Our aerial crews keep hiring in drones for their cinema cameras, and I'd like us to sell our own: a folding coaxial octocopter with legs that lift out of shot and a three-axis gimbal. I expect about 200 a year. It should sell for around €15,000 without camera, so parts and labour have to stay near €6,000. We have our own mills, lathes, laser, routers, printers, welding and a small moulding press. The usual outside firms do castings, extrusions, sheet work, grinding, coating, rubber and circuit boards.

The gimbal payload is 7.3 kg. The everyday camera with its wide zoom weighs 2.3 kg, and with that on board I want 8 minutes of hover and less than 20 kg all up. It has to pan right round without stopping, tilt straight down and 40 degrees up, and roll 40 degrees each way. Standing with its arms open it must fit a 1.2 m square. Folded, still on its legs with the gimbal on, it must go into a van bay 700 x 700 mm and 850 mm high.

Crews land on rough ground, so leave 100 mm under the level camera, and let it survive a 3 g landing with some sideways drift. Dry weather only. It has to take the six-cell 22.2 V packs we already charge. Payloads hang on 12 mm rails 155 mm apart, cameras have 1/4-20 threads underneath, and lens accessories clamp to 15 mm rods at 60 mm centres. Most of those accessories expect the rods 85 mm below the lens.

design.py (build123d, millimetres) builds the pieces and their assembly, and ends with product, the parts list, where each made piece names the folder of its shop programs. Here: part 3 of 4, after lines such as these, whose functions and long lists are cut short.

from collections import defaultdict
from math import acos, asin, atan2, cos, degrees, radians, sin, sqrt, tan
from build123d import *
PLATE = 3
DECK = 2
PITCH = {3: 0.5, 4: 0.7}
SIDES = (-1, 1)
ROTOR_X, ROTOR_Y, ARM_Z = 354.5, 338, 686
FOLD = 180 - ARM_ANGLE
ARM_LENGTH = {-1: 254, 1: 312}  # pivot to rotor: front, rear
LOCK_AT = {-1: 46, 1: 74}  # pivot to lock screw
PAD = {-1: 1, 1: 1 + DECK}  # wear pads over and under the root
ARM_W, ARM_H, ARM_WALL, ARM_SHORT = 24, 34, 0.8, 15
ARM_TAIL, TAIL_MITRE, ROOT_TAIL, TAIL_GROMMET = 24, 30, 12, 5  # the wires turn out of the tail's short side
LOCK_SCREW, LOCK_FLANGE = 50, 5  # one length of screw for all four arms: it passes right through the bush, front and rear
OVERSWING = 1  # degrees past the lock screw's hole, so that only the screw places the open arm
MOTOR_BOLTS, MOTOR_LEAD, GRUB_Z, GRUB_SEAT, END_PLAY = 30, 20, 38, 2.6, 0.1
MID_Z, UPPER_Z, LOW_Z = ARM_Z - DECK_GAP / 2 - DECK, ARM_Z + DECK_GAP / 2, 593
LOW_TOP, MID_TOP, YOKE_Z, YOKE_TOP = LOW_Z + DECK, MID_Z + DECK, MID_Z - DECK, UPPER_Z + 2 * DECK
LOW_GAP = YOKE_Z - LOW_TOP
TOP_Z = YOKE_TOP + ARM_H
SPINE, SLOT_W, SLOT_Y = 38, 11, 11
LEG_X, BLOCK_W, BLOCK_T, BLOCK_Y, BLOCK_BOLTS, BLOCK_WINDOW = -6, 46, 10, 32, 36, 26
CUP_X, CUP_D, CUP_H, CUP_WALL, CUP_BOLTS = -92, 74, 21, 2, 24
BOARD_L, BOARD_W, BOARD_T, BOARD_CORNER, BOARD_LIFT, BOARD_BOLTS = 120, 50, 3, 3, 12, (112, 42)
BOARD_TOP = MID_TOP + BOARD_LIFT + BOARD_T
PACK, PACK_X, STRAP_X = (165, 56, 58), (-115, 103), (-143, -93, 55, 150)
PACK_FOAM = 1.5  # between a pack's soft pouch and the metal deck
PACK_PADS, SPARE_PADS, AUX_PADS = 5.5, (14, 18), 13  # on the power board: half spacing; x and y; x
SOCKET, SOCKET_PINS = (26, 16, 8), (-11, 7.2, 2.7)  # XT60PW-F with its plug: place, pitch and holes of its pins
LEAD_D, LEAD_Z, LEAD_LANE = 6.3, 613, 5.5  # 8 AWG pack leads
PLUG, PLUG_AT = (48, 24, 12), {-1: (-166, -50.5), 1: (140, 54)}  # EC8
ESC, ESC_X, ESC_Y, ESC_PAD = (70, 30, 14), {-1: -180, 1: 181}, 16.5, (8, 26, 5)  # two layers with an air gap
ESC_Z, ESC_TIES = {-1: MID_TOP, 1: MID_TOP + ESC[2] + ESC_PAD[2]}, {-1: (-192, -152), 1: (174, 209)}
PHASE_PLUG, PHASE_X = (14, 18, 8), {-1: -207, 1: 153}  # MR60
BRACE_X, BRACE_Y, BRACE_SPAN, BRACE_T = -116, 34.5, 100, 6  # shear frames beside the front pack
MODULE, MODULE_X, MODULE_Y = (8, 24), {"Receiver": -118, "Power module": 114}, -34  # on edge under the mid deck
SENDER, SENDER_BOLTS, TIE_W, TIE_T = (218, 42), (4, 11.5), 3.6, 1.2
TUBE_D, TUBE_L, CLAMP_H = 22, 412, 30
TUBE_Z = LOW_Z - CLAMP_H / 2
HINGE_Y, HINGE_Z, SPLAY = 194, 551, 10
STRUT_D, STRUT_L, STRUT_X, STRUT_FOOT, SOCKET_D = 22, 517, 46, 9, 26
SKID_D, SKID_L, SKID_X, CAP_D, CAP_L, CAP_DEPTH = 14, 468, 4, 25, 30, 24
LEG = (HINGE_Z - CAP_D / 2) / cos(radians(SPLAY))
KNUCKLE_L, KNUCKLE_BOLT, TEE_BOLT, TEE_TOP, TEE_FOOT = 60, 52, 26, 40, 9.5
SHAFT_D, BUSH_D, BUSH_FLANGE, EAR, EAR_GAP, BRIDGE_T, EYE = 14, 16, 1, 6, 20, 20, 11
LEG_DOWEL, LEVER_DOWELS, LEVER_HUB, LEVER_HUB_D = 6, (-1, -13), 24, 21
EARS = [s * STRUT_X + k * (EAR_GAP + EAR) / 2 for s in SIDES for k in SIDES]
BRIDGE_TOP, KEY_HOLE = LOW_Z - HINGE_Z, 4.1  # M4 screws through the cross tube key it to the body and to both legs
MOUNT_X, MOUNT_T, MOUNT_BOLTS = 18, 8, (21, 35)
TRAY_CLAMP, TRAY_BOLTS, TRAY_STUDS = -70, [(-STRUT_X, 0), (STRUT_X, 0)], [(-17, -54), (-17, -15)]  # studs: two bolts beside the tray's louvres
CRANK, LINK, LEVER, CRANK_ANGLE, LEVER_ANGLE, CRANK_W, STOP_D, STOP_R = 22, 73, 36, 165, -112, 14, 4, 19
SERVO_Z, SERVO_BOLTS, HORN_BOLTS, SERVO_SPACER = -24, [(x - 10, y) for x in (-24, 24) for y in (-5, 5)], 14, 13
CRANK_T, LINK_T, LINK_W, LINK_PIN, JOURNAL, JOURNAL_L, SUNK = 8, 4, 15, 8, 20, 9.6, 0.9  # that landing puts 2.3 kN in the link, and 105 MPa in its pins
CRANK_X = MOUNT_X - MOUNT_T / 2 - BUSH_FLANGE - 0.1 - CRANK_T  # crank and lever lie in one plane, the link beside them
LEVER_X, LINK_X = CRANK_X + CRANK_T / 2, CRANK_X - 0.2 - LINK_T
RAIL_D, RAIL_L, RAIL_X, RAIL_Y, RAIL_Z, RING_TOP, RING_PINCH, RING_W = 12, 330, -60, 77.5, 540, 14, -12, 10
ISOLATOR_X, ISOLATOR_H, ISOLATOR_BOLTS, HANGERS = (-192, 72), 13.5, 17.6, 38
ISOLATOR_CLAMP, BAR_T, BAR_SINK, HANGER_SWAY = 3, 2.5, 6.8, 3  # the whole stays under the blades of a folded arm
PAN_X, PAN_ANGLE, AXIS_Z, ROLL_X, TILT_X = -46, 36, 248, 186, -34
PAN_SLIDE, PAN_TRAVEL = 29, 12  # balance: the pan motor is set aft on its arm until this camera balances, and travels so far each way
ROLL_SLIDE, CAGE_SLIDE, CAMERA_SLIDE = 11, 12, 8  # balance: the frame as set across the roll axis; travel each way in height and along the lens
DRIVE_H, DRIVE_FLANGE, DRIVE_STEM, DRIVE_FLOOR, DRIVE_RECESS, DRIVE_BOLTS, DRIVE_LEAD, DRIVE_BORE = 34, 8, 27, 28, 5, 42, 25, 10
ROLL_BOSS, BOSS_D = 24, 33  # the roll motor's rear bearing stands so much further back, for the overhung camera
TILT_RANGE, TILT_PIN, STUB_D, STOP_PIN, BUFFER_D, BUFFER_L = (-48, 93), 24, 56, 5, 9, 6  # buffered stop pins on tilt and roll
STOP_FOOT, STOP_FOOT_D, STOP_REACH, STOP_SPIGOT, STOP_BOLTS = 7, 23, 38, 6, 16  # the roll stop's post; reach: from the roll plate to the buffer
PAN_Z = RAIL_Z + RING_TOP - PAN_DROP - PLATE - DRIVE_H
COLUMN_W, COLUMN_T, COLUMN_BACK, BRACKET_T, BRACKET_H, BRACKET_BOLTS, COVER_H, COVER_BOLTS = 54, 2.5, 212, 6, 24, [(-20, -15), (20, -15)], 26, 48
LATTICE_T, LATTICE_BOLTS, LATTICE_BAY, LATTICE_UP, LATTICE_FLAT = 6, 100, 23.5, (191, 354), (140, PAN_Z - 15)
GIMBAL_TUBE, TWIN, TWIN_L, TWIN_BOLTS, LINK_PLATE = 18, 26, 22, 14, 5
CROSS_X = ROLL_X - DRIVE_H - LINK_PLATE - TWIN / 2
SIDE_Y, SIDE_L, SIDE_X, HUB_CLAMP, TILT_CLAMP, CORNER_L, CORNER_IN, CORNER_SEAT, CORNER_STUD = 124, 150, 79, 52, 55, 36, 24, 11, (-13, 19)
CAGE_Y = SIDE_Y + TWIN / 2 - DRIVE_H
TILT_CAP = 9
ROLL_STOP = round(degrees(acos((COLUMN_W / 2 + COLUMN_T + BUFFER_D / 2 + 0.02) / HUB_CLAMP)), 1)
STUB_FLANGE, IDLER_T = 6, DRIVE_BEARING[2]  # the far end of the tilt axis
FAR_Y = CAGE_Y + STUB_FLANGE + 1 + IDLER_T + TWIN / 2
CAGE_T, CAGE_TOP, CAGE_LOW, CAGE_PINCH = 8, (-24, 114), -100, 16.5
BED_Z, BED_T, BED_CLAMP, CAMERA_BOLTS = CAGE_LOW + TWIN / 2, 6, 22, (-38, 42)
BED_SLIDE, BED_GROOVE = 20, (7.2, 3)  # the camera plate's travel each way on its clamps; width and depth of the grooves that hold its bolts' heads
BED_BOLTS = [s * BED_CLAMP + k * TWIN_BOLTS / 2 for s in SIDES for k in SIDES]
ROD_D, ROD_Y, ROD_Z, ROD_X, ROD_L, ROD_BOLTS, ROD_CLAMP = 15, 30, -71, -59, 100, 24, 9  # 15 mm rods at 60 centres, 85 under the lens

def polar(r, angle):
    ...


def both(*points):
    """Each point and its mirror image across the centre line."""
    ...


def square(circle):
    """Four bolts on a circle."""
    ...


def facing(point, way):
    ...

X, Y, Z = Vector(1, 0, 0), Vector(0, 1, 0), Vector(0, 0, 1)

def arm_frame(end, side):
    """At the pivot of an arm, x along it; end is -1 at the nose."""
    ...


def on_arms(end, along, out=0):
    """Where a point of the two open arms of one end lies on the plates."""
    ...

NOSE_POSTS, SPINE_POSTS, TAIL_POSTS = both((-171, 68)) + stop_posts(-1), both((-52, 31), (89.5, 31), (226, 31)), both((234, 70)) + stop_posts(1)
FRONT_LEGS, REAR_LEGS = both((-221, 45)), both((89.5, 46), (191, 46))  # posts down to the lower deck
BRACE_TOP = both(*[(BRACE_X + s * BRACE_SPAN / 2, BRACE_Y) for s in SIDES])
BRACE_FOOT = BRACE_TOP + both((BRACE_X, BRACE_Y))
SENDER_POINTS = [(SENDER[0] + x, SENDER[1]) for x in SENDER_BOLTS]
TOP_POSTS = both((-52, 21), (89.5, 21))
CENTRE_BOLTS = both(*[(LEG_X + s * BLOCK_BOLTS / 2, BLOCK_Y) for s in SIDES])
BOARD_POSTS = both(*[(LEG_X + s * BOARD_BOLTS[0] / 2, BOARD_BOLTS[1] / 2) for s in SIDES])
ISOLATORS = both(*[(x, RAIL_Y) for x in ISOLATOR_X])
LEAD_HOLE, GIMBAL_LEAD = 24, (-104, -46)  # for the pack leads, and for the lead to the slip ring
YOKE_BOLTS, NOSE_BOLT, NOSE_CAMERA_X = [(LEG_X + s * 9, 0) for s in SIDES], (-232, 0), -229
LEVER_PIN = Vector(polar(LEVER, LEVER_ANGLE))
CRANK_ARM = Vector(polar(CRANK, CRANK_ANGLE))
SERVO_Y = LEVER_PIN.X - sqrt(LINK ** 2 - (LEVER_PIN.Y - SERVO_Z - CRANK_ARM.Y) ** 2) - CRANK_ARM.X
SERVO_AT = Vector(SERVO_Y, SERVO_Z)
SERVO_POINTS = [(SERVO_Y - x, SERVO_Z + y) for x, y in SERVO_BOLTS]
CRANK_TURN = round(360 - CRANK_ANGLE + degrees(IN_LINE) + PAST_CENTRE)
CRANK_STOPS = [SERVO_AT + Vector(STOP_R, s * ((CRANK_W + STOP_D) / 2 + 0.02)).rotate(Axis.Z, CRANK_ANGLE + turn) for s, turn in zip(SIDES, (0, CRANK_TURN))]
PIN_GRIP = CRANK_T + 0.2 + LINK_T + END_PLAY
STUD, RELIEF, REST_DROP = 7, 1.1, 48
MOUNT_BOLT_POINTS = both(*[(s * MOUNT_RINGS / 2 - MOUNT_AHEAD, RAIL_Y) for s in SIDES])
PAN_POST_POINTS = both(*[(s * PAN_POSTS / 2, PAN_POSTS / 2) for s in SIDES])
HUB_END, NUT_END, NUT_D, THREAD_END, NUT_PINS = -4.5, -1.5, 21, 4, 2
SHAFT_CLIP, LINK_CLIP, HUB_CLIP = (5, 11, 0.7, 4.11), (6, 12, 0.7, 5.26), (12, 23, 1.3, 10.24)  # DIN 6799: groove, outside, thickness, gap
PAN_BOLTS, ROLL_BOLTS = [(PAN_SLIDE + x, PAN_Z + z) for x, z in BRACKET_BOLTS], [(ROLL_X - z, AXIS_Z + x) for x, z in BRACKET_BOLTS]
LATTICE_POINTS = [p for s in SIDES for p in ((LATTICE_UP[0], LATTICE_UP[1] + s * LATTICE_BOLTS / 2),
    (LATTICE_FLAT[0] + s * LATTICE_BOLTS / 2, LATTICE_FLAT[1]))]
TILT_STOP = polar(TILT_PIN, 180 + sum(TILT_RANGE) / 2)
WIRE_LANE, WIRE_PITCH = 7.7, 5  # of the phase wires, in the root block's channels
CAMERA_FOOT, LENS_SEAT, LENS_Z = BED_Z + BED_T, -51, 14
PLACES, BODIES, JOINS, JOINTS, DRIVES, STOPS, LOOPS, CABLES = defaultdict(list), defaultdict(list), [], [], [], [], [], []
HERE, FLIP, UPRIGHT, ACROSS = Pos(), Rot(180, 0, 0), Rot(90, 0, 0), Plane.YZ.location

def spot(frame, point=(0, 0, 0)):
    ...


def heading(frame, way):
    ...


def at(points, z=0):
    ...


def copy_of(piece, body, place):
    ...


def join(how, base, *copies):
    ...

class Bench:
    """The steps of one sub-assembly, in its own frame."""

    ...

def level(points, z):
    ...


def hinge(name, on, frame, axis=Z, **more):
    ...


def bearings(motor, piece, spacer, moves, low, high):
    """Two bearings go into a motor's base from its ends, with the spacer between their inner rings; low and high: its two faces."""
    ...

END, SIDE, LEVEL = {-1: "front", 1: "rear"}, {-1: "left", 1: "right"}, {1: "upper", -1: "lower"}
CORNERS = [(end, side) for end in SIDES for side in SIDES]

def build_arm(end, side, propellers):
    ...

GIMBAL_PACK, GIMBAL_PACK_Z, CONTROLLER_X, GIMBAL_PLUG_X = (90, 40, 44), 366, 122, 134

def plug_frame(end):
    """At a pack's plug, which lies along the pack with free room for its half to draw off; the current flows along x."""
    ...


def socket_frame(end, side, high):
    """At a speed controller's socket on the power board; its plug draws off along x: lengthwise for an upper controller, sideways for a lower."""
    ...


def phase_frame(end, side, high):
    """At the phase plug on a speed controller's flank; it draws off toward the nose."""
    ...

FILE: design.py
def build_body(propellers):
    body = Bench("body", "frame")
    mid = body.put("Mid deck", Pos(0, 0, MID_Z))
    join("glue", mid, *body.put_all("Lock bush", at(on_arms(-1, LOCK_AT[-1]), MID_Z), -Z))
    yoke = body.put("Lower yoke", Pos(0, 0, YOKE_Z), -Z)
    join("glue", yoke, *body.put_all("Lock bush", at(on_arms(1, LOCK_AT[1]), YOKE_Z), -Z))
    join("press", yoke, body.put("Lead grommet", Pos(LEG_X, 0, YOKE_Z), -Z))
    body.put_all("Board spacer", at(BOARD_POSTS, MID_TOP))
    # The board comes with its sockets and its own leads, soldered on a hot plate; the pack leads' contacts snap into their housings once they are threaded through
    power = Bench("power", "frame")
    join("solder", power.put("Power board", Pos(LEG_X, 0, BOARD_TOP - BOARD_T)),
        *power.put_all("Controller plug", [socket_frame(*corner, high) for corner in CORNERS for high in SIDES]))
    body.take(power, Z, 40)
    body.screws("Button screw M3x25", level(BOARD_POSTS, BOARD_TOP), Z)
    body.screws("Lock nut M3", level(BOARD_POSTS, MID_Z), -Z)
    nose, tail = body.put_all("Deck post", at(NOSE_POSTS + SPINE_POSTS, MID_TOP)), body.put_all("Yoke post", at(TAIL_POSTS, MID_Z))
    body.screws("Button screw M3x10", level(NOSE_POSTS, MID_Z) + level(TAIL_POSTS, YOKE_Z), -Z)
    body.screws("Button screw M3x12", level(SPINE_POSTS, YOKE_Z), -Z)
    for piece, x in MODULE_X.items():
        place = Pos(x, MODULE_Y, MID_Z - MODULE[1])
        unit = body.put(piece, place, -Z)
        join("glue", mid, unit)
        join("tie", body.tie("Module tie", place), mid, unit)
    body.put_all("Nose post", at(FRONT_LEGS, LOW_TOP), -Z)
    body.put_all("Long post", at(REAR_LEGS, LOW_TOP), -Z)
    body.put_all("Side brace", [Plane((x, y, LOW_TOP), Z, Y).location for x, y in both((BRACE_X, BRACE_Y))], -Z)
    body.screws("Button screw M3x10", level(FRONT_LEGS + BRACE_TOP, MID_TOP) + level(REAR_LEGS, MID_Z), Z)
    reach = {end: ARM_H / 2 + PAD[end] for end in SIDES}  # from an arm's middle to its plates
    for end in SIDES:
        body.put_all(END[end].capitalize() + " pivot", at(on_arms(end, 0), ARM_Z - reach[end]))
        body.screws("Button screw M4x12", level(on_arms(end, 0), ARM_Z - reach[end] - DECK), -Z)
    for end in SIDES:  # the speed controllers lie in two layers, tied down to the mid deck
        lower, upper = [], []
        for side in SIDES:
            def controller(high):
                parts = copy_of("Speed controller", "frame", Pos(ESC_X[end], side * ESC_Y, ESC_Z[high])), copy_of("Phase plug", "frame", phase_frame(end, side, high))
                return body.step(list(parts), Z, 40)[0]

            lower.append(controller(-1))
            pads = body.put_all("Controller pad", at([(x, side * ESC_Y) for x in ESC_TIES[end]], MID_TOP + ESC[2]))
            upper.append(controller(1))
            for unit in (lower[-1], upper[-1]):
                join("glue", unit, *pads)
        join("glue", mid, *lower)  # every electronic unit sits on foam tape that peels off, not on glue
        for x in ESC_TIES[end]:
            join("tie", body.tie("Controller tie", Pos(x, 0, MID_Z)), mid, *upper)
    for piece, x in (("Flight controller", -113), ("Inertial unit", 111), ("Nose camera", NOSE_CAMERA_X)):
        join("glue", mid, body.put(piece, Pos(x, 0, MID_TOP)))
    body.put("Video sender", Pos(*SENDER, YOKE_Z), -Z)
    body.screws("Button screw M3x8", level(SENDER_POINTS, MID_Z), Z)
    blocks = both((LEG_X, BLOCK_Y))
    body.put_all("Upper block", [place * UPRIGHT for place in at(blocks, ARM_Z)])
    arms = {corner: build_arm(*corner, propellers) for corner in CORNERS}
    for bench, *_ in arms.values():
        body.take(bench, Z, 60)

    roof = Bench("roof", "frame")
    roof.put("Upper deck", Pos(0, 0, UPPER_Z))
    roof.put("Upper yoke", Pos(0, 0, UPPER_Z + DECK))
    roof.screws("Button screw M3x8", level(YOKE_BOLTS, YOKE_TOP), Z)
    roof.screws("Lock nut M3", level(YOKE_BOLTS, UPPER_Z), -Z)
    roof.put_all("Pod post", at(TOP_POSTS, YOKE_TOP))
    roof.screws("Button screw M3x12", level(TOP_POSTS, UPPER_Z), -Z)
    body.take(roof, Z, 80)
    body.screws("Button screw M3x10", level(NOSE_POSTS, UPPER_Z + DECK) + level(TAIL_POSTS, YOKE_TOP), Z)
    body.screws("Button screw M3x8", level([NOSE_BOLT], UPPER_Z + DECK), Z)
    body.screws("Button screw M3x12", level(SPINE_POSTS, YOKE_TOP), Z)
    for x, y in blocks:
        join("glue", body.put("Lower block", Pos(x, y, LOW_TOP + LOW_GAP / 2) * UPRIGHT, -Z), body.put("Cord grip", Pos(x, y, LEAD_Z), y * Y, 15))
    body.screws("Cap screw M4x55", level(CENTRE_BOLTS, YOKE_TOP), Z)
    for (end, side), (bench, beam, washer, parked) in arms.items():
        lock, top, k = f"{END[end]} {SIDE[side]} lock", ARM_Z + reach[end] + DECK, side > 0
        body.screws("Button screw M4x12", [(*on_arms(end, 0)[k], top)], Z)
        # The lock screws have a nylon patch on their thread, which ISO4762 doesn't say
        screw, = body.screws(f"Cap screw M4x{LOCK_SCREW}", [(*on_arms(end, LOCK_AT[end])[k], top)], Z, lock)
        # The blades of the other arm on this side are turned out of the way
        aside = {rotor: round((turn - (1 if "upper" in rotor else -1) * end * side * 60 + 90) % 180 - 90, 1) for rotor, turn in arms[-end, side][3].items()}
        out = round((LOCK_SCREW + 1) / PITCH[4] * 360)
        JOINTS.append({"name": lock, "type": "screw", "on": "frame", "moves": lock, "at": [*on_arms(end, LOCK_AT[end])[k], top], "axis": [0, 0, 1],
            "pitch": PITCH[4], "range": [0, out], "comes_out": True})
        # The screw holds the arm open; folded, the drag of its rubber washers does
        hinge(bench.body, "frame", bench.frame, end * side * Z, range=[-OVERSWING, FOLD], after={lock: out, **parked, **aside},
            holds_by=[washer, mid if end < 0 else yoke])
        STOPS.extend({"joint": bench.body, "at": angle, "between": [beam, (nose if end < 0 else tail)[2 + k]]} for angle in (-OVERSWING, FOLD))

    floor = Bench("floor", "frame")
    deck = floor.put("Lower deck", Pos(0, 0, LOW_Z))
    join("press", deck, floor.put("Deck grommet", Pos(*GIMBAL_LEAD, LOW_Z), -Z))
    bolts, hangers = ([(x + s * span / 2, y) for x, y in ISOLATORS for s in SIDES] for span in (ISOLATOR_BOLTS, HANGERS))
    floor.put_all("Isolator", at(ISOLATORS, LOW_TOP))
    floor.screws("Button screw M3x5", level(bolts, LOW_Z), -Z)
    floor.put_all("Isolator bar", at(ISOLATORS, LOW_TOP + ISOLATOR_H))
    sunk = LOW_TOP + ISOLATOR_H + BAR_T - 0.05
    floor.screws("Flat screw M3x6", level(bolts, sunk), Z)
    rings = []
    for k, (x, y) in enumerate(hangers, 1):
        drop = Bench(f"hanger {k}", "frame")
        rings.append(drop.put("Ring clamp", ring_place(x, y)))
        drop.screws("Grub screw M3x12", [(x, y, RAIL_Z + RING_TOP + 6)], Z)
        drop.put("Hanger", Pos(x, y, RAIL_Z + RING_TOP))
        floor.take(drop, -Z, 70)
    floor.screws("Flat screw M3x10", level(hangers, sunk), Z)
    join("glue", deck, *floor.put_all("Deck pad", [Pos(x, 0, LOW_TOP) for x in PACK_X]))
    packs = floor.put_all("Flight pack", [Pos(x, 0, LOW_TOP + PACK_FOAM) for x in PACK_X])
    for k, x in enumerate(STRAP_X):
        join("tie", floor.tie("Pack strap", Pos(x, 0, LOW_Z)), packs[k // 2], deck)  # straps close by hook and loop
    for piece, places in (("Pack plug", [plug_frame(end) for end in SIDES]), ("Accessory plug", at([(-84, -50), (52, -54)], LOW_TOP)),
            ("Retract controller", [Pos(LEG_X, 0, LOW_TOP)])):
        join("glue", deck, *floor.put_all(piece, places))  # the plugs lie on self-adhesive hook and loop, and lift off to be parted
    body.take(floor, -Z, 90)
    body.screws("Button screw M3x10", level(FRONT_LEGS + BRACE_FOOT + REAR_LEGS, LOW_Z), -Z)
    axle = Bench("axle", "frame")
    cross = axle.put("Cross tube", Pos(LEG_X, TUBE_L / 2, TUBE_Z) * UPRIGHT)
    for x, y in blocks:
        join("clamp", cross, axle.put("Tube clamp", Pos(x, y, TUBE_Z) * UPRIGHT, y * Y, TUBE_L / 2))
    axle.screws("Button screw M4x30", level(blocks, LOW_Z - CLAMP_H), -Z)
    body.take(axle, -Z, 60)
    body.screws("Button screw M4x40", level(CENTRE_BOLTS, LOW_Z - CLAMP_H), -Z)

    mast = Bench("mast", "frame")
    mast.put("Top plate", Pos(0, 0, TOP_Z))
    cup, bolts = mast.put("Puck cup", Pos(CUP_X, 0, TOP_Z + PLATE)), [(CUP_X + s * CUP_BOLTS / 2, 0) for s in SIDES]
    mast.screws("Flat screw M3x12", level(bolts, TOP_Z + 2 * PLATE - 0.05), Z)
    mast.screws("Lock nut M3", level(bolts, TOP_Z), -Z)
    join("glue", cup, mast.put("Satellite puck", Pos(CUP_X, 0, TOP_Z + 2 * PLATE)))
    body.take(mast, Z, 40)
    body.screws("Button screw M3x10", level(TOP_POSTS, TOP_Z + PLATE), Z)
    return body, cross, list(zip(rings, hangers))


def ring_place(x, y):
    """A ring clamp on a rail, with its pinch screw on the outer side."""
    return Pos(x, y, RAIL_Z) * Rot(0, 0, 0 if y > 0 else 180) * ACROSS


def leg_frame(side):
    return Pos(LEG_X, side * HINGE_Y, HINGE_Z) * Rot(0, 0, 0 if side > 0 else 180)


def build_leg(body, side, cross):
    frame, leg, crank, link = leg_frame(side), *(f"{SIDE[side]} {word}" for word in ("leg", "crank", "link"))
    gear, splay, tube_z = Bench(leg + " retract", "frame", frame), Rot(SPLAY, 0, 0), TUBE_Z - HINGE_Z
    bridge = gear.put("Leg bridge", UPRIGHT)
    for x in EARS:
        away = 1 if x in EARS[1::2] else -1  # from its knuckle, which bears on the flange
        join("press", bridge, gear.put("Hinge bush", facing((x - away * EAR / 2, 0, 0), away * X), -away * X, EAR + 1))

    drive, near, far = Bench(leg + " servo", "frame", frame), MOUNT_X - MOUNT_T / 2, MOUNT_X + MOUNT_T / 2
    mount = drive.put("Servo mount", Pos(MOUNT_X, 0, 0) * ACROSS)
    stops = drive.put_all("Dowel 4x16", [facing((far - 16, stop.X, stop.Y), X) for stop in CRANK_STOPS], -X)
    join("press", mount, *stops, drive.put("Hinge bush", facing((near, 0, 0), X), -X), drive.put("Crank bush", facing((near, SERVO_Y, SERVO_Z), X), -X))
    drive.put_all("Servo spacer", [facing((far, y, z), X) for y, z in SERVO_POINTS], X)
    lugs, turned = far + SERVO_SPACER + 2.5, Rot(0, 0, CRANK_ANGLE)
    servo_place = frame * Pos(lugs, SERVO_Y, SERVO_Z) * ACROSS
    servo, horn = drive.step([copy_of("Servo", "frame", servo_place * Rot(0, 0, 180)), copy_of("Servo horn", crank, servo_place * turned)], X, 40)
    drive.screws("Cap screw M3x20", [(lugs, y, z) for y, z in SERVO_POINTS], X)
    crank_place = Pos(CRANK_X, SERVO_Y, SERVO_Z) * ACROSS * turned
    throw, wrist = Bench(crank, crank, frame), SERVO_AT + CRANK_ARM
    arm_ = throw.put("Crank", crank_place)
    pins = [throw.put("Link pin", facing((CRANK_X + CRANK_T, wrist.X, wrist.Y), X), X)]
    drive.take(throw, -X, 30)
    drive.screws("Flat screw M3x20", [spot(crank_place, (0, s * HORN_BOLTS / 2, SUNK)) for s in SIDES], -X, crank)
    gear.take(drive, -Y, 60)

    rocker = Bench(leg + " lever", leg, frame)
    lever = rocker.put("Lever", Pos(LEVER_X, 0, 0) * ACROSS * Rot(0, 0, LEVER_ANGLE))
    pins.append(rocker.put("Link pin", facing((CRANK_X + CRANK_T, LEVER_PIN.X, LEVER_PIN.Y), X), X))
    gear.take(rocker, -Z, 60)
    knuckles = gear.put_all("Knuckle", [Pos(s * STRUT_X, 0, 0) * splay for s in SIDES], -Z, 40, leg)
    shaft, across = gear.put("Hinge shaft", splay * Plane((0, 0, 0), -Z, X).location, X, 140, leg), Y.rotate(Axis.X, SPLAY)
    gear.screws("Cap screw M4x30", [(MOUNT_X, BRIDGE_T / 2, z) for z in MOUNT_BOLTS], Y)  # only now: the shaft has set the mount's bush in line
    for x, part, long in ((-STRUT_X, knuckles[0], 24), (STRUT_X, knuckles[1], 24), *[(x, lever, 20) for x in LEVER_DOWELS]):
        join("press", gear.put(f"Dowel {LEG_DOWEL}x{long}", facing(x * X - long / 2 * across, across), across, 30, leg), part, shaft)
    slant = degrees(atan2(LEVER_PIN.Y - wrist.Y, LEVER_PIN.X - wrist.X))
    gear.put("Link", Pos(LINK_X, wrist.X, wrist.Y) * ACROSS * Rot(0, 0, slant), -X, 10, link)
    for pin, part, point, owner in zip(pins, (arm_, lever), (wrist, LEVER_PIN), (crank, leg)):
        join("press", pin, part)
        join("snap", pin, gear.put("Link clip", Plane((CRANK_X + CRANK_T - PIN_GRIP, point.X, point.Y), Z, -X).location, -Z, 12, owner))
    hinge(crank, "frame", frame * Pos(CRANK_X, SERVO_Y, SERVO_Z), X, range=[0, CRANK_TURN])
    hinge(link, crank, frame * Pos(LINK_X, wrist.X, wrist.Y), X)
    hinge(leg, "frame", frame, X)
    LOOPS.append({"between": [link, leg], "at": spot(frame, (LINK_X, LEVER_PIN.X, LEVER_PIN.Y)), "axis": heading(frame, X)})
    STOPS.extend({"joint": crank, "at": angle, "between": [arm_, stop]} for angle, stop in zip((0, CRANK_TURN), stops))
    DRIVES.append({"joint": crank, "by": [servo, horn], "rated": 1.5, "peak": 4, "speed": 40})

    foot, shift = Bench(leg + " skid", leg, frame * splay), side * (SKID_X - LEG_X)
    skid = foot.put("Skid", Plane((shift - side * SKID_L / 2, 0, -LEG), -side * Z, side * X).location)
    for s in SIDES:
        x = s * STRUT_X
        tee, strut = foot.put("Tee", Pos(x, 0, -LEG), s * X, SKID_L / 2), foot.put("Strut", Pos(x, 0, STRUT_FOOT - LEG))
        join("glue", tee, strut, skid)
        join("glue", knuckles[s > 0], strut)
        join("press", skid, foot.put("Rear cap" if s == side else "Front cap", facing((shift + s * (SKID_L / 2 - CAP_DEPTH), 0, -LEG), s * X), s * X))
    for long, y, z in ((25, TEE_FOOT, -LEG), (30, SOCKET_D / 2 - 0.2, TEE_BOLT - LEG)):
        foot.screws(f"Button screw M3x{long}", [(s * STRUT_X, y, z) for s in SIDES], Y)
        foot.screws("Lock nut M3", [(s * STRUT_X, -y, z) for s in SIDES], -Y)
    gear.take(foot, -Z.rotate(Axis.X, SPLAY), 50)
    bolts = Bench(leg + " bolts", leg, frame * splay)
    bolts.screws("Button screw M3x30", [(s * STRUT_X, SOCKET_D / 2 - 0.2, -KNUCKLE_BOLT) for s in SIDES], Y)
    bolts.screws("Lock nut M3", [(s * STRUT_X, 0.2 - SOCKET_D / 2, -KNUCKLE_BOLT) for s in SIDES], -Y)
    gear.steps += bolts.steps

    top = Bench(leg + " tray", "frame", frame)
    clamp = top.put("Tube clamp", Pos(0, TRAY_CLAMP, tube_z) * UPRIGHT, Y, 100)
    tray = top.put("Tray", Pos(0, 0, BRIDGE_TOP), Z, 15)
    top.screws("Button screw M4x40", [(s * BLOCK_BOLTS / 2, TRAY_CLAMP, BRIDGE_TOP + PLATE) for s in SIDES], Z)
    top.screws("Lock nut M4", [(s * BLOCK_BOLTS / 2, TRAY_CLAMP, tube_z - CLAMP_H / 2) for s in SIDES], -Z)
    top.screws("Button screw M3x8", level(TRAY_STUDS, BRIDGE_TOP + PLATE), Z)
    top.screws("Lock nut M3", level(TRAY_STUDS, BRIDGE_TOP), -Z)
    top.take(gear, Y, 60)
    top.screws("Button screw M4x30", [(0, 0, BRIDGE_TOP)], Z)
    top.screws("Button screw M3x10", level(TRAY_BOLTS, BRIDGE_TOP + PLATE), Z)
    join("tie", top.tie("Tray strap", Pos(32, -46, BRIDGE_TOP)), tray)
    join("clamp", cross, clamp)
    body.steps += top.steps


def gimbal_motor(name, kind, on, moves, frame):
    """The base on one body, the bell on the other."""
    motor, boss = Bench(name + " motor", on, frame), ROLL_BOSS * (name == "roll")
    base = motor.put("Roll base" if boss else kind + " base")
    rings = bearings(motor, "Gimbal bearing", "Roll spacer" if boss else "Hub spacer", moves, DRIVE_RECESS - boss, DRIVE_STEM)
    stator = motor.put(kind + " stator")
    rotor = Bench(name + " bell", moves, frame)
    shaft = rotor.put("Roll hub" if boss else "Gimbal hub", Rot(0, 0, -PAN_ANGLE if kind == "Pan" else 0))
    bell, magnets = rotor.put(kind + " bell"), rotor.put(kind + " magnets", way=-Z)
    if kind != "Pan":
        join("press", shaft, rotor.put("Roll liner" if boss else "Hub liner", Pos(0, 0, HUB_END - boss), -Z, 45 + boss))
    motor.take(rotor, Z, 40 + boss)
    nut = motor.put("Hub nut", Pos(0, 0, -boss), -Z, body=moves)
    reader, target = motor.unit((("Encoder", on), ("Encoder ring", moves)), Pos(0, 0, 2 - boss), -Z)
    if name != "tilt":  # the cage is shut in between its two pivots, and hangs on no nut
        join("snap", shaft, motor.put("Hub clip", Pos(0, 0, NUT_END - END_PLAY - HUB_CLIP[2] - boss), -X, 25, moves))
    join("press", base, *[outer for outer, _ in rings])
    join("press", shaft, *[inner for _, inner in rings])
    join("glue", base, stator, reader)
    join("glue", bell, magnets, shaft)
    join("glue", nut, target)
    rated, peak = (1.2, 2) if kind == "Pan" else (1, 1.5)
    DRIVES.append({"joint": name, "by": [magnets, stator] if kind == "Pan" else [stator, magnets], "rated": rated, "peak": peak, "speed": 150})
    return motor


PAN = Pos(PAN_X, 0, 0) * Rot(0, 0, PAN_ANGLE) * Pos(-PAN_SLIDE, 0, 0)
PAN_FACE = Pos(PAN_SLIDE, 0, PAN_Z)
ROLL_FRAME = PAN * Pos(0, ROLL_SLIDE, AXIS_Z)
TILT = ROLL_FRAME * Pos(TILT_X, 0, 0)
ROLL_FACE = Plane((ROLL_X, 0, AXIS_Z), Z, -X).location
TILT_FACE = Plane((0, -CAGE_Y - DRIVE_H, 0), X, Y).location  # from the tilt axis

def build_cage():
    cage = Bench("cage", "tilt", TILT)
    bed = cage.put("Camera plate", Pos(0, 0, BED_Z))
    clamps = cage.put_all("Twin clamp", [Pos(0, s * BED_CLAMP, CAGE_LOW) * UPRIGHT for s in SIDES], -Z)
    tubes = cage.put_all("Cage tube", [facing((s * TWIN / 2, -CAGE_Y - 2, CAGE_LOW), Y) for s in SIDES], Y, 2 * CAGE_Y)
    cage.put_all("Hex screw M4x35", at([(0, y) for y in BED_BOLTS], BED_Z + BED_T - BED_GROOVE[1]), Z, 41)
    cage.screws("Lock nut M4", [(0, y, CAGE_LOW - TWIN / 2) for y in BED_BOLTS], -Z)
    join("glue", bed, cage.put("Camera sensor", Pos(69, 0, BED_Z - 8), -Z))
    ys = [s * (CAGE_Y - CAGE_T / 2) for s in SIDES]
    cheeks = [cage.put("Cage side", Pos(0, y, 0) * UPRIGHT, y * Y) for y in ys]
    handle = cage.put("Cage tube", facing((CAGE_TOP[0], -CAGE_Y - 2, CAGE_TOP[1]), Y), Y, 2 * CAGE_Y + 10)
    cage.screws("Cap screw M4x25", [(0, y, CAGE_LOW - 13) for y in ys], -Z)
    cage.screws("Cap screw M3x12", [(CAGE_TOP[0] + CAGE_PINCH, y, CAGE_TOP[1] + 7) for y in ys], Z)
    for grip in clamps + cheeks:
        join("clamp", grip, *tubes, *[handle] * (grip in cheeks))
    motor = gimbal_motor("tilt", "Gimbal", "roll", "tilt", TILT * TILT_FACE)
    plate = motor.put("Tilt plate", way=-Z)
    motor.screws("Button screw M4x12", level(square(DRIVE_BOLTS), -LINK_PLATE), -Z)
    join("press", plate, motor.put("Gimbal grommet", Pos(DRIVE_LEAD, 0, -LINK_PLATE), -Z))
    cap = motor.put("Tilt cap", Pos(0, 0, -LINK_PLATE) * FLIP, -Z)
    join("glue", plate, cap)
    join("press", cap, motor.put("Panel grommet", Pos(0, 0, -LINK_PLATE - TILT_CAP), -Z))
    idler = Bench("idler", "roll", TILT * Plane((0, FAR_Y - TWIN / 2 - IDLER_T, 0), X, Y).location)
    plate = idler.put("Idler plate")
    outer, inner = idler.unit((("Gimbal bearing", "roll"), ("Gimbal bearing race", "tilt")), HERE, Z)
    grips = []
    for bench, z in ((motor, 0), (idler, IDLER_T)):
        grips.append(bench.put("Twin clamp", Plane((TILT_CLAMP, 0, z + TWIN / 2), Y, X).location))
        bench.screws("Cap screw M4x30", [(TILT_CLAMP + k * TWIN_BOLTS / 2, 0, z + TWIN) for k in SIDES], Z)
    cage.take(motor, -Y, 40)
    pivot = Bench("stub", "tilt", TILT * Plane((0, CAGE_Y, 0), X, Y).location)
    stub, pin = pivot.put("Idler stub"), pivot.put(f"Dowel {STOP_PIN}x12", Pos(*TILT_STOP, 1.5))
    buffer = pivot.put("Stop buffer", Pos(*TILT_STOP, STUB_FLANGE + 1))
    cage.take(pivot, Y, 40)
    join("press", stub, inner, pin)
    join("press", pin, buffer)
    for s in SIDES:
        cage.screws("Button screw M4x14", [(x, s * (CAGE_Y - CAGE_T), z) for x, z in square(DRIVE_BOLTS)], -s * Y)
    join("glue", plate, outer)
    cage.take(idler, Y, 40)
    hinge("tilt", "roll", TILT, -Y, range=list(TILT_RANGE))
    STOPS.extend({"joint": "tilt", "at": angle, "between": [buffer, plate]} for angle in TILT_RANGE)
    return cage, grips


def build_gimbal():
    gimbal, edge = Bench("gimbal", "pan", PAN), COLUMN_W / 2
    bracket = gimbal.put("Motor bracket", PAN_FACE)
    pan = gimbal_motor("pan", "Pan", "pan", "frame", PAN * PAN_FACE)
    gimbal.take(pan, Z, 40)
    gimbal.screws("Cap screw M4x12", [spot(PAN_FACE, (x, y, -BRACKET_T)) for x, y in square(DRIVE_BOLTS)], -Z)
    join("press", bracket, gimbal.put("Gimbal grommet", PAN_FACE * Pos(DRIVE_LEAD, 0, -BRACKET_T), -Z))
    gimbal.put("Column plate", Pos(0, -edge, 0) * UPRIGHT, -Y)
    shelf = gimbal.put("Lattice", Pos(LATTICE_FLAT[0], 0, LATTICE_FLAT[1]), Y, 60)
    back = gimbal.put("Lattice", Plane((LATTICE_UP[0], 0, LATTICE_UP[1]), -Z, X).location, Y, 60)
    knee = Bench("knee", "pan", PAN * ROLL_FACE)
    roll = gimbal_motor("roll", "Gimbal", "pan", "roll", knee.frame)
    bracket = knee.put("Motor bracket")
    knee.take(roll, Z, 40)
    knee.screws("Cap screw M4x12", level(square(DRIVE_BOLTS), -BRACKET_T), -Z)
    join("press", bracket, knee.put("Gimbal grommet", Pos(DRIVE_LEAD, 0, -BRACKET_T), -Z))
    plate = knee.put("Roll plate", Pos(0, 0, DRIVE_H) * Rot(0, 0, 90), body="roll")
    join("press", plate, knee.put("Panel grommet", Pos(0, 0, DRIVE_H + LINK_PLATE) * FLIP, body="roll"))
    knee.screws("Button screw M4x10", level(square(DRIVE_BOLTS), DRIVE_H + LINK_PLATE), Z, "roll")
    gimbal.take(knee, -X, 90)
    far = gimbal.put("Column plate", Pos(0, edge + COLUMN_T, 0) * UPRIGHT, Y)
    foot = Plane((ROLL_X - DRIVE_H, HUB_CLAMP, AXIS_Z), Z, X).location
    stop = gimbal.put("Stop post", foot, X, 20, "roll")
    gimbal.screws("Flat screw M3x12", [spot(foot, (s * STOP_BOLTS / 2, 0, 0.05 - LINK_PLATE)) for s in SIDES], -X, "roll")
    buffer = gimbal.put("Stop buffer", foot * Pos(0, 0, STOP_REACH), X, 20, "roll")
    join("press", stop, buffer)
    for s in SIDES:
        gimbal.screws("Button screw M4x10", [(x, s * (edge + COLUMN_T), z) for x, z in PAN_BOLTS + ROLL_BOLTS], s * Y)
        gimbal.screws("Button screw M3x10", [(x, s * (edge + COLUMN_T), z) for x, z in LATTICE_POINTS], s * Y)
    cover = gimbal.put("Roll cover", Plane((COLUMN_BACK, 0, AXIS_Z), -Z, X).location, X)
    join("press", cover, gimbal.put("Panel grommet", facing((COLUMN_BACK + COVER_H, 0, AXIS_Z), -X), X))
    gimbal.screws("Cap screw M3x35", [(COLUMN_BACK + COVER_H, s * COVER_BOLTS / 2, AXIS_Z) for s in SIDES], X)
    controller = gimbal.put("Gimbal controller", Pos(CONTROLLER_X, 0, LATTICE_FLAT[1] + LATTICE_T / 2))
    join("glue", controller, shelf, gimbal.put("Gimbal plug", Pos(GIMBAL_PLUG_X, 0, LATTICE_FLAT[1] + LATTICE_T / 2 + 18)))
    seat = Plane((LATTICE_UP[0] + LATTICE_T / 2, 0, GIMBAL_PACK_Z), -Z, X).location
    join("glue", back, gimbal.put("Pack pad", seat, X, 60))
    pack = gimbal.put("Gimbal pack", seat * Pos(0, 0, 2), X, 60)
    for s in SIDES:
        join("tie", gimbal.tie("Gimbal strap", seat * Pos(GIMBAL_PACK_Z - LATTICE_UP[1] + s * LATTICE_BAY, 0, -LATTICE_T)), pack, back)

    yoke, hub_ys = Bench("roll frame", "roll", ROLL_FRAME), [s * HUB_CLAMP - ROLL_SLIDE for s in SIDES]
    hubs = yoke.put_all("Twin clamp", [Plane((CROSS_X, y, 0), Z, Y).location for y in hub_ys], -X)
    rear = yoke.put_all("Rear tube", [facing((CROSS_X, CORNER_SEAT - SIDE_Y, s * TWIN / 2), Y) for s in SIDES], Y, 2 * SIDE_Y)
    yoke.screws("Cap screw M4x30", [(CROSS_X - TWIN / 2, y + k * TWIN_BOLTS / 2, 0) for y in hub_ys for k in SIDES], -X)
    sides = []
    for s, y in zip(SIDES, (-SIDE_Y, FAR_Y)):
        corner = yoke.put("Corner", Plane((CROSS_X, y, 0), -s * Z, -X).location, s * Y)
        sides.append(yoke.put_all("Side tube", [facing((SIDE_X - SIDE_L / 2, y, k * TWIN / 2), X) for k in SIDES], -X, 50))
        yoke.screws("Cap screw M4x25", [(CROSS_X + k * 12, y + s * TWIN / 2, 0) for k in SIDES], s * Y)
        join("glue", corner, *rear)
        join("clamp", corner, *sides[-1])
        join("clamp", hubs[s > 0], *rear)
    x, y = CROSS_X - CORNER_STUD[0], CORNER_STUD[1] - SIDE_Y
    join("glue", yoke.put("Rest post", Pos(x, y, -TWIN) * FLIP, -Z), yoke.put("Rest rod", facing((x - 12, y, -TWIN - REST_DROP), X), X))
    cage, grips = build_cage()
    yoke.take(cage, -X, 60)
    for grip, tubes in zip(grips, sides):
        join("clamp", grip, *tubes)
    gimbal.steps += yoke.steps
    hinge("roll", "pan", PAN * ROLL_FACE, range=[-ROLL_STOP, ROLL_STOP])
    STOPS.extend({"joint": "roll", "at": s * ROLL_STOP, "between": [buffer, far]} for s in SIDES)
    hinge("pan", "frame", PAN * PAN_FACE, after={f"{SIDE[s]} crank": CRANK_TURN for s in SIDES})

    top, head = PAN_Z + DRIVE_H + PLATE, Bench("pan head", "frame", Pos(PAN_X, 0, 0))
    plate = head.put("Pan plate", Pos(0, 0, top - PLATE))
    head.put_all("Pan post", at(PAN_POST_POINTS, top))
    head.screws("Button screw M3x10", level(PAN_POST_POINTS, top - PLATE), -Z)
    gimbal.take(head, Z, 40)
    head.steps = gimbal.steps
    head.screws("Button screw M4x8", level(square(DRIVE_BOLTS), top), Z)
    join("glue", plate, head.unit((("Slip ring", "frame"), ("Slip ring rotor", "pan")), Pos(0, 0, top), Z, 50)[0])
    head.put("Mount plate", Pos(0, 0, RAIL_Z + RING_TOP))
    rings = head.put_all("Ring clamp", [ring_place(x, y) for x, y in MOUNT_BOLT_POINTS], -Z, 20)
    head.screws("Button screw M3x10", level(PAN_POST_POINTS + MOUNT_BOLT_POINTS, RAIL_Z + RING_TOP + PLATE), Z)
    return gimbal, [(ring, (PAN_X + x, y)) for ring, (x, y) in zip(rings, MOUNT_BOLT_POINTS)]


def build():
    """The whole order of assembly."""
    propellers = []
    body, cross, hung = build_body(propellers)
    gimbal, carried = build_gimbal()
    body.take(gimbal, -Z, 80)
    for side in SIDES:
        rail = body.put("Rail", facing((RAIL_X - RAIL_L / 2, side * RAIL_Y, RAIL_Z), X), -X, RAIL_L + 10)
        rings = [(ring, x) for ring, (x, y) in hung + carried if y * side > 0]
        join("clamp", rail, *[ring for ring, _ in rings])
        pinches = [(x, side * (RAIL_Y + 6), RAIL_Z + RING_PINCH) for _, x in rings]
        body.put("Clamp lever", Plane(pinches.pop(-2), (-cos(radians(15)), 0, -sin(radians(15))), side * Y).location, side * Y)
        body.screws("Cap screw M3x12", pinches, side * Y)
    for side in SIDES:
        build_leg(body, side, cross)
    payload = Bench("payload", "tilt", TILT)
    payload.step([copy_of("Camera", "tilt", TILT), copy_of("Lens", "tilt", TILT * Plane((LENS_SEAT, 0, LENS_Z), (0, -1, 0.6), -X).location)], -X, 200)
    payload.put_all("Camera screw", [facing((x, 0, BED_Z), -Z) for x in CAMERA_BOLTS], -Z)
    # The camera slides in from the nose, so the rods follow it
    bracket = payload.put("Rod bracket", Pos(ROD_X, 0, ROD_Z) * ACROSS, -X)
    join("clamp", bracket, *payload.put_all("Lens rod", [facing((ROD_X + 8, s * ROD_Y, ROD_Z), -X) for s in SIDES], -X))
    payload.screws("Cap screw M4x25", level(both((ROD_X, ROD_BOLTS / 2)), BED_Z), -Z)
    return body.steps + payload.steps + propellers


def copies(piece, shape):
    return [place * shape for place in PLACES[piece]]


# ---- Wiring
RED, DARK = "#f0402a plastic", "black rubber"


def cable(d, finish, *runs):
    """Each run is a body, its frame and points in that frame; three more numbers give the way that the cable heads there."""
    stops = [(body, Vector(spot(frame, p[:3])), heading(frame, p[3:]) if p[3:] else None) for body, frame, *points in runs for p in points]
    through = []
    for k, (body, here, way) in enumerate(stops):
        near = [(b[1] - a[1]).normalized() for a, b in zip(stops[max(k - 1, 0):], stops[max(k, 1):k + 2])]
        through.append([body, [round(v, 2) for v in here], way or [round(v, 3) for v in sum(near, Vector()).normalized()]])
    CABLES.append({"d": d, "finish": finish, "through": through})


def fixed(*points):
    return "frame", HERE, *points


def wire_motors(end, side, high):
    body, frame, length, inward = f"{END[end]} {SIDE[side]} arm", arm_frame(end, side), ARM_LENGTH[end], end * side
    z, inner, grommet = ESC_Z[high] + 5.5, ESC_X[end] - end * ESC[0] / 2, -ROOT_TAIL - TAIL_GROMMET
    for k in (-1, 0, 1):  # three phases; they leave the tail sideways, and their loop lies loose, longer than the folded arm needs
        (x, y), lane, up, layer = polar(1.8, 120 * k), high * WIRE_LANE, high * (7.5 if k else 4.5), k * WIRE_PITCH
        bend = 9 if high * inward > 0 else 13
        inside = [(length + MOTOR_LEAD + x, y, high * (ARM_H / 2 + PLATE + 7.5), 0, 0, -high), (length + MOTOR_LEAD + x, y, high * 16, 0, 0, -high),
            (length + 5, 2 * k, up, -1, 0, 0), (length - 45, 2 * k, up, -1, 0, 0), (LOCK_AT[1] + 14, lane, layer, -1, 0, 0), (grommet, lane, layer, -1, 0, 0),
            (grommet - bend, lane + inward * bend, layer, 0, inward, 0)]
        h, (x, y, _) = (ARM_Z + z) / 2 + 3.2 * k, spot(phase_frame(end, side, high), (-PHASE_PLUG[0] / 2, side * 5 * k, 0))
        loop = {-1: [(-184 + 2 * high, side * 98, ARM_Z + layer, 0, -side, 0), (-204, side * 68, h, -1, 0, 0), (-218, side * 66, h, -1, 0, 0),
                     (-231 + k, side * (53 + 2.5 * k), (h + z) / 2, 0, -side, 0)],
                1: [(148, side * (59 + high), ARM_Z + layer, -1, 0, 0), (114, side * 57.5, h + high * 3, -1, 0, 0),
                    (103 + k, side * (47 + 2 * k), (h + z) / 2, 0, -side, 0), (116, y, z - 2 * (k > 0), 1, 0, 0)]}[end]
        cable(3, DARK, (body, frame, *inside), fixed(*loop, (x, y, z, 1, 0, 0)))
    socket, level_z = socket_frame(end, side, high), BOARD_TOP + SOCKET[2] / 2
    for pole, finish in ((1, RED), (-1, DARK)):  # each controller's leads end in a plug on the power board
        mouth = SOCKET[0] / 2, pole * SOCKET_PINS[1] / 2, SOCKET[2] / 2
        x, y, _ = spot(socket, mouth)
        if high > 0:
            way = [(inner, y, z, -end, 0, 0), (inner - end * 18, y, 696, -end, 0, 0), (inner - end * 50, y, 696 if end > 0 else 689, -end, 0, 0)]
        else:  # round the outside of the spine's post
            far = end * (x - socket.position.X) < 0
            lane, out = side * (22.5 + 4 * far), side * (45.5 + 4 * far)
            way = [(inner, lane, z, -end, 0, 0), (inner - end * (45 if end < 0 else 52), side * (22 + 3.6 * far), z + 1, -end, 0, 0),
                (x + end * (11 + 4 * far), out, level_z - 1, -end, 0, 0)]
        cable(3.5, finish, fixed(*way), ("frame", socket, (*mouth, -1, 0, 0)))
    y = side * (16 if high > 0 else 18.5)  # throttle signal
    if end > 0:
        way = [(128, y, 695 if high > 0 else z + 6), (84, y, 698, -1, 0, 0), (-74, y, 698, -1, 0, 0), (-90, y, 683, 0, 0, -1)]
    else:
        way = [(-132, y, 683, 0, 0, -1) if high > 0 else (-140, y, z, 1, 0, 0)]
    cable(1.5, "#d08020 plastic", fixed((inner, y, z, -end, 0, 0), *way))


def wire_body():
    board = MID_TOP + BOARD_LIFT
    runs = {(-1, 1): [(-122, -68, 601), (-92, -92, 597), (-46, -82, 603), (-12, -64, 605)],
        (-1, -1): [(-122, -52, 601), (-98, -63, 599), (-60, -63, 600), (-26, -58, 603)],
            (1, -1): [(92, 53, 600), (40, 53, 600), (10, 52, 604)], (1, 1): [(92, 59.5, 600), (40, 59.5, 600), (14, 59, 603)]}  # low, under the blades of a folded arm
    for (end, pole), run in runs.items():  # each pack to its plug, and on through the centre block to the board
        finish, nose, pad = RED if pole > 0 else DARK, PACK_X[end > 0] + end * PACK[0] / 2, (LEG_X + pole * PACK_PADS, end * PACK_PADS)
        lane, middle = -LEAD_LANE * pole, PLUG[2] / 2
        round_nose = [(nose - 17 - 3 * pole, -26, 614)] if end < 0 else [(nose + 26 + 4 * pole, 27, 614), (nose + 6, 57 + 4 * pole, 603, -1, 0, 0)]
        cable(LEAD_D, finish, fixed((nose, end * (4 + lane), 628, end, 0, 0), *round_nose), ("frame", plug_frame(end), (-PLUG[0] / 2, lane, middle, 1, 0, 0)))
        cable(LEAD_D, finish, ("frame", plug_frame(end), (PLUG[0] / 2, lane, middle, 1, 0, 0)),
              fixed(*run, (pad[0], end * 41, LEAD_Z, 0, -end, 0), (pad[0], end * 25, LEAD_Z, 0, -end, 0), (*pad, 634, 0, 0, 1), (*pad, board, 0, 0, 1)))
    for x, plug in ((-1, (-70, -50)), (1, (38, -54))):  # spare power, out through the upper block to its two plugs
        cable(3.5, RED, fixed((LEG_X + x * SPARE_PADS[0], -SPARE_PADS[1], BOARD_TOP, 0, 0, 1), (LEG_X + x * 7, -27, 692, 0, -1, 0), (LEG_X + x * 6, -38, 690),
            (LEG_X + x * 18, -54, 679), (LEG_X + x * 35, -54, 665, 0, 0, -1), (LEG_X + x * 35, -51, 630), (*plug, 599, x, 0, 0)))
    grey = "dark grey plastic"
    cable(3, DARK, fixed((LEG_X - AUX_PADS, 0, board, 0, 0, -1), (LEG_X - 9, 0, MID_TOP, 0, 0, -1), (LEG_X - 9, 0, 607, 0, 0, -1)))  # to the retract controller
    cable(3, DARK, fixed((LEG_X + AUX_PADS, 0, board, 0, 0, -1), (LEG_X + 9, 0, MID_TOP, 0, 0, -1), (LEG_X + 9, 0, 660, 0, 0, -1), (20, -10, 659), (70, -34, 657, 1, 0, 0),
        (99, -34, 653, 1, 0, 0)))  # to the power module
    cable(2, grey, fixed((129, -34, 655, 1, 0, 0), (150, -20, 659.5), (175, 22, 659.5), (192, 36, 657), (SENDER[0] - 15, SENDER[1], 655, 1, 0, 0)))  # to the video sender
    cable(2, grey, fixed((99, -34, 646, -1, 0, 0), (80, -36, 647), (68, -43, 658), (66, -44, 672, 0, 0, 1), (62, -36, 692), (36, -22, 697, -1, 0, 0),
        (-80, -8.3, 697, -1, 0, 0), (-98, -8.3, 683, 0, 0, -1)))  # 5 V and CAN
    cable(2, grey, fixed((93, 0, 682, -1, 0, 0), (60, 0, 696, -1, 0, 0), (-76, 0, 696, -1, 0, 0), (-96, 0, 683, 0, 0, -1)))  # CAN to the inertial unit
    cable(2.5, DARK, fixed((CUP_X - 31, 0, TOP_Z + PLATE + 9, -1, 0, 0), (CUP_X - 41, 0, TOP_Z + PLATE + 9, -1, 0, 0), (CUP_X - 50, 4, 742), (-120, 8, 724),
        (-100, 8.3, 710, 0, 0, -1), (-100, 8.3, 683, 0, 0, -1)))  # CAN to the puck
    cable(2, grey, fixed((-97, -34, 655, 1, 0, 0), (-85, -40, 658), (-81, -43, 668, 0, 0, 1), (-90, -32, 681), (-98, -19.5, 680, 0, 1, 0)))  # receiver
    cable(2, grey, fixed((-86, 10, 674, 1, 0, 0), (-66, SLOT_Y, 668, 0, 0, -1), (-65, SLOT_Y, 663), (-54, 9, 658.5, 1, 0, 0), (-32, 7, 658.5, 1, 0, 0),
        (-18, 6, 640), (-16, 6, 607, 0, 0, -1)))  # gear channel
    cable(1.5, DARK, fixed((-219, 0, 686, 1, 0, 0), (-145, 0, 687, 1, 0, 0), (-100, 3, 701, 1, 0, 0), (-50, 6, 701, 1, 0, 0), (126, 6, 701, 1, 0, 0), (146, 0, 686, 1, 0, 0),
        (222, 0, 686, 1, 0, 0), (240, 16, 678), (244, 36, 660, 0, 0, -1), (SENDER[0] + 15, SENDER[1], 652, -1, 0, 0)))  # pilot's video
    cable(1.5, RED, fixed((-219, 0, 684, 1, 0, 0), (-145, 0, 684, 1, 0, 0), (-132, 0, 688), (-124, 0, 683, 0, 0, -1)))  # 5 V to the nose camera
    for side in SIDES:
        cable(2.5, DARK, fixed((LEG_X, side * 13, 603, 0, side, 0), (LEG_X, side * 24, 605, 0, side, 0), (LEG_X, side * 40, 605, 0, side, 0),
            (LEG_X + side * 4, side * 54, 597.5), (LEG_X + side * 10, side * 70, 596), (LEG_X + side * 16, side * 82, 582)),
              ("frame", leg_frame(side), (50, -96, 6), (56, SERVO_Y - 24, SERVO_Z + 2), (56, SERVO_Y - 10.3, SERVO_Z, 0, 1, 0)))
    cable(2, grey, fixed((-139, -34, 655, -1, 0, 0), (-146, -40, 651), (-134, -41, 632), (-108, -41, 612), (*GIMBAL_LEAD, 598, 0, 0, -1), (*GIMBAL_LEAD, 588, 0, 0, -1),
        (-108, -32, 566), (-104, -16, 540), (PAN_X - 10, 0, PAN_Z + 55), (PAN_X, 0, PAN_Z + DRIVE_H + PLATE + 2, 0, 0, -1)))  # to the slip ring


def wire_gimbal():
    box, z, rear = CONTROLLER_X - 32, LATTICE_FLAT[1] + 9, COLUMN_BACK + COVER_H
    pan, roll = lambda *p: ("pan", PAN, *p), lambda *p: ("roll", ROLL_FRAME, *p)
    for d, x, y, high in ((3, DRIVE_LEAD, 0, 11.5), (1.5, 12.5, 10, 2), (2, 0, -10, -1)):  # pan phases, encoder and slip ring, with slack for the slide
        x += PAN_SLIDE
        cable(d, DARK, pan((x, 0, PAN_Z + high, 0, 0, -1), (x, 0, PAN_Z - 8, 0, 0, -1), (x + 12, y, PAN_Z - 19, 1, 0, 0), (76, y + 6, z - 5), (box, y, z, 1, 0, 0)))
    cable(4, RED, pan((214, 0, GIMBAL_PACK_Z + GIMBAL_PACK[0] / 2, 0, 0, 1), (204, 0, z + 5), (170, 0, z + 16), (GIMBAL_PLUG_X + 12, 0, z + 16, -1, 0, 0)))  # the gimbal's pack, by its plug
    cable(4, RED, pan((GIMBAL_PLUG_X - 12, 0, z + 16, -1, 0, 0), (box + 18, 0, z + 20), (box + 8, 0, z + 12, 0, 0, -1)))
    down = lambda y: [(box + 64, y, z, 1, 0, 0), (179.5, y, z - 10, 0, 0, -1), (182, y, 380, 0, 0, -1), (182, y, 303, 0, 0, -1), (196, y, 291), (203, y, AXIS_Z + 36)]
    cable(3, DARK, pan(*down(-8), (202, -4, AXIS_Z + 30), (ROLL_X + 6, 0, AXIS_Z + DRIVE_LEAD, -1, 0, 0), (ROLL_X - 11.5, 0, AXIS_Z + DRIVE_LEAD, -1, 0, 0)))  # roll phases
    cable(1.5, DARK, pan(*down(8), (209, 5, AXIS_Z + 24), (219, 2, AXIS_Z + 19), (ROLL_X + ROLL_BOSS + 4, 0, AXIS_Z + 12.5, -1, 0, 0),
        (ROLL_X + ROLL_BOSS - 2, 0, AXIS_Z + 12.5, -1, 0, 0)))  # roll encoder
    out, face = -SIDE_Y - TWIN / 2 - LINK_PLATE, -SIDE_Y - TWIN / 2
    for d, k, finish in ((3, -1, [(TILT_X + 42, out - 12, 0), (TILT_X + DRIVE_LEAD, out, 0, 0, 1, 0), (TILT_X + DRIVE_LEAD, face + 11.5, 0, 0, 1, 0)]),
                         (1.5, 0, [(TILT_X + 14, out - 20, 2), (TILT_X + 2, out - 9, 0, 0, 1, 0), (TILT_X + 2.5, out - 4, 0), (TILT_X + 9, out - 0.5, 0),
                         (TILT_X + 11.6, face - 1, 0), (TILT_X + 12.5, face + 2, 0, 0, 1, 0)]),
                         (2, 1, [(TILT_X + 14, out - 22, -2), (TILT_X - 1, out - 9, 0, 0, 1, 0), (TILT_X - 1, face, 0, 0, 1, 0)])):  # tilt phases, encoder and camera sensor, through the roll shaft
        way = [(ROLL_X - 42, 2.5 * k - ROLL_SLIDE, 0, -1, 0, 0), (CROSS_X - 2, 2.5 * k - 2 - ROLL_SLIDE, 0),
            (CROSS_X - 15, -24 - ROLL_SLIDE, 9 + 3 * k, 0, -1, 0), (CROSS_X - 15, -80, 9 + 3 * k, 0, -1, 0), (100, -SIDE_Y + 12, 0), (84, -SIDE_Y - 6, 0),
            (60, out - 8 + 2 * k, 0, -1, 0, 0)]
        beyond = [("tilt", TILT, (0, CAGE_T - CAGE_Y + 2, 0, 0, 1, 0), (6, -78, -14, 0, 0, -1), (40, -68, -76), (64, -44, BED_Z - 6),
            (69, -10, BED_Z - 4, 0, 1, 0))] * (k > 0)
        cable(d, DARK, pan(*down(3 * k)[:5], (214, 3 * k, AXIS_Z + 44), (rear + 10, 3 * k, AXIS_Z + 42), (rear + 20, 2 * k, AXIS_Z + 16),
            (rear, 2.5 * k, AXIS_Z, -1, 0, 0), (ROLL_X, 2.5 * k, AXIS_Z, -1, 0, 0)), roll(*way, *finish), *beyond)


def wire_up():
    for end, side in CORNERS:
        for high in SIDES:
            wire_motors(end, side, high)
    wire_body()
    wire_gimbal()


CARBON, BLACK, STEEL = "#1d1d1f plastic", "#141416 anodised aluminium", "blackened steel"
MADE = {
    ("phenolic laminate", CARBON): ["Top plate", "Tray", "Front pad", "Rear pad", "Pod plate"],
    ("phenolic laminate", "#2b2c2f plastic"): ["Rear tube", "Side tube", "Cage tube", "Rest rod", "Lens rod"],
    ("aluminium 6061-T6", BLACK): [
        "Pod post", "Deck post", "Yoke post", "Long post", "Nose post", "Pan post", "Upper block", "Lower block", "Tube clamp", "Motor base", "Motor bell",
        "Propeller cover", "Leg bridge", "Knuckle", "Tee", "Servo mount", "Link", "Mount plate", "Pan plate", "Column plate", "Side brace", "Roll base",
        "Ring clamp", "Hanger", "Rest post", "Isolator bar", "Pan base", "Pan bell", "Gimbal base", "Gimbal bell", "Motor bracket", "Lattice", "Roll cover",
        "Roll plate", "Tilt plate", "Idler plate", "Idler stub", "Tilt cap", "Twin clamp", "Corner", "Cage side", "Camera plate", "Rod bracket", "Stop post"],
    ("aluminium 6061-T6", "#1d1d1f anodised aluminium"): ["Upper deck", "Mid deck", "Upper yoke", "Lower yoke", "Front arm", "Rear arm"],
    ("aluminium 7075-T6", "#1d1d1f anodised aluminium"): ["Lower deck"],
    ("aluminium 7075-T6", BLACK): ["Crank", "Lever", "Hinge shaft", "Gimbal hub", "Roll hub"],
    ("aluminium 7075-T6", "#2b2c2f anodised aluminium"): ["Cross tube", "Strut", "Skid", "Rail"],
    ("aluminium 6061-T6", "aluminium"): ["Root block", "Tip block", "Motor spacer", "Hub spacer", "Roll spacer"],
    ("stainless steel 303", "stainless steel"): ["Front pivot", "Rear pivot", "Motor shaft", "Link pin", "Hub nut", "Lock bush"],
    ("phosphor bronze", "bronze"): ["Hinge bush", "Crank bush"],
    ("PA6-GF30", CARBON): ["Upper propeller", "Lower propeller"],
    ("ABS", "#26282c plastic"): ["Puck cup"],
    ("FR4", "green plastic"): ["Power board"],
}


def threads(d, pitch, *spans, male=False):
    return [{"male": male, "d": d, "pitch": pitch, "from": list(start), "to": list(end)} for start, end in spans]


def bought(name, finish, grams, **more):
    return {"bought": name, "finish": finish, "grams": grams, **more}
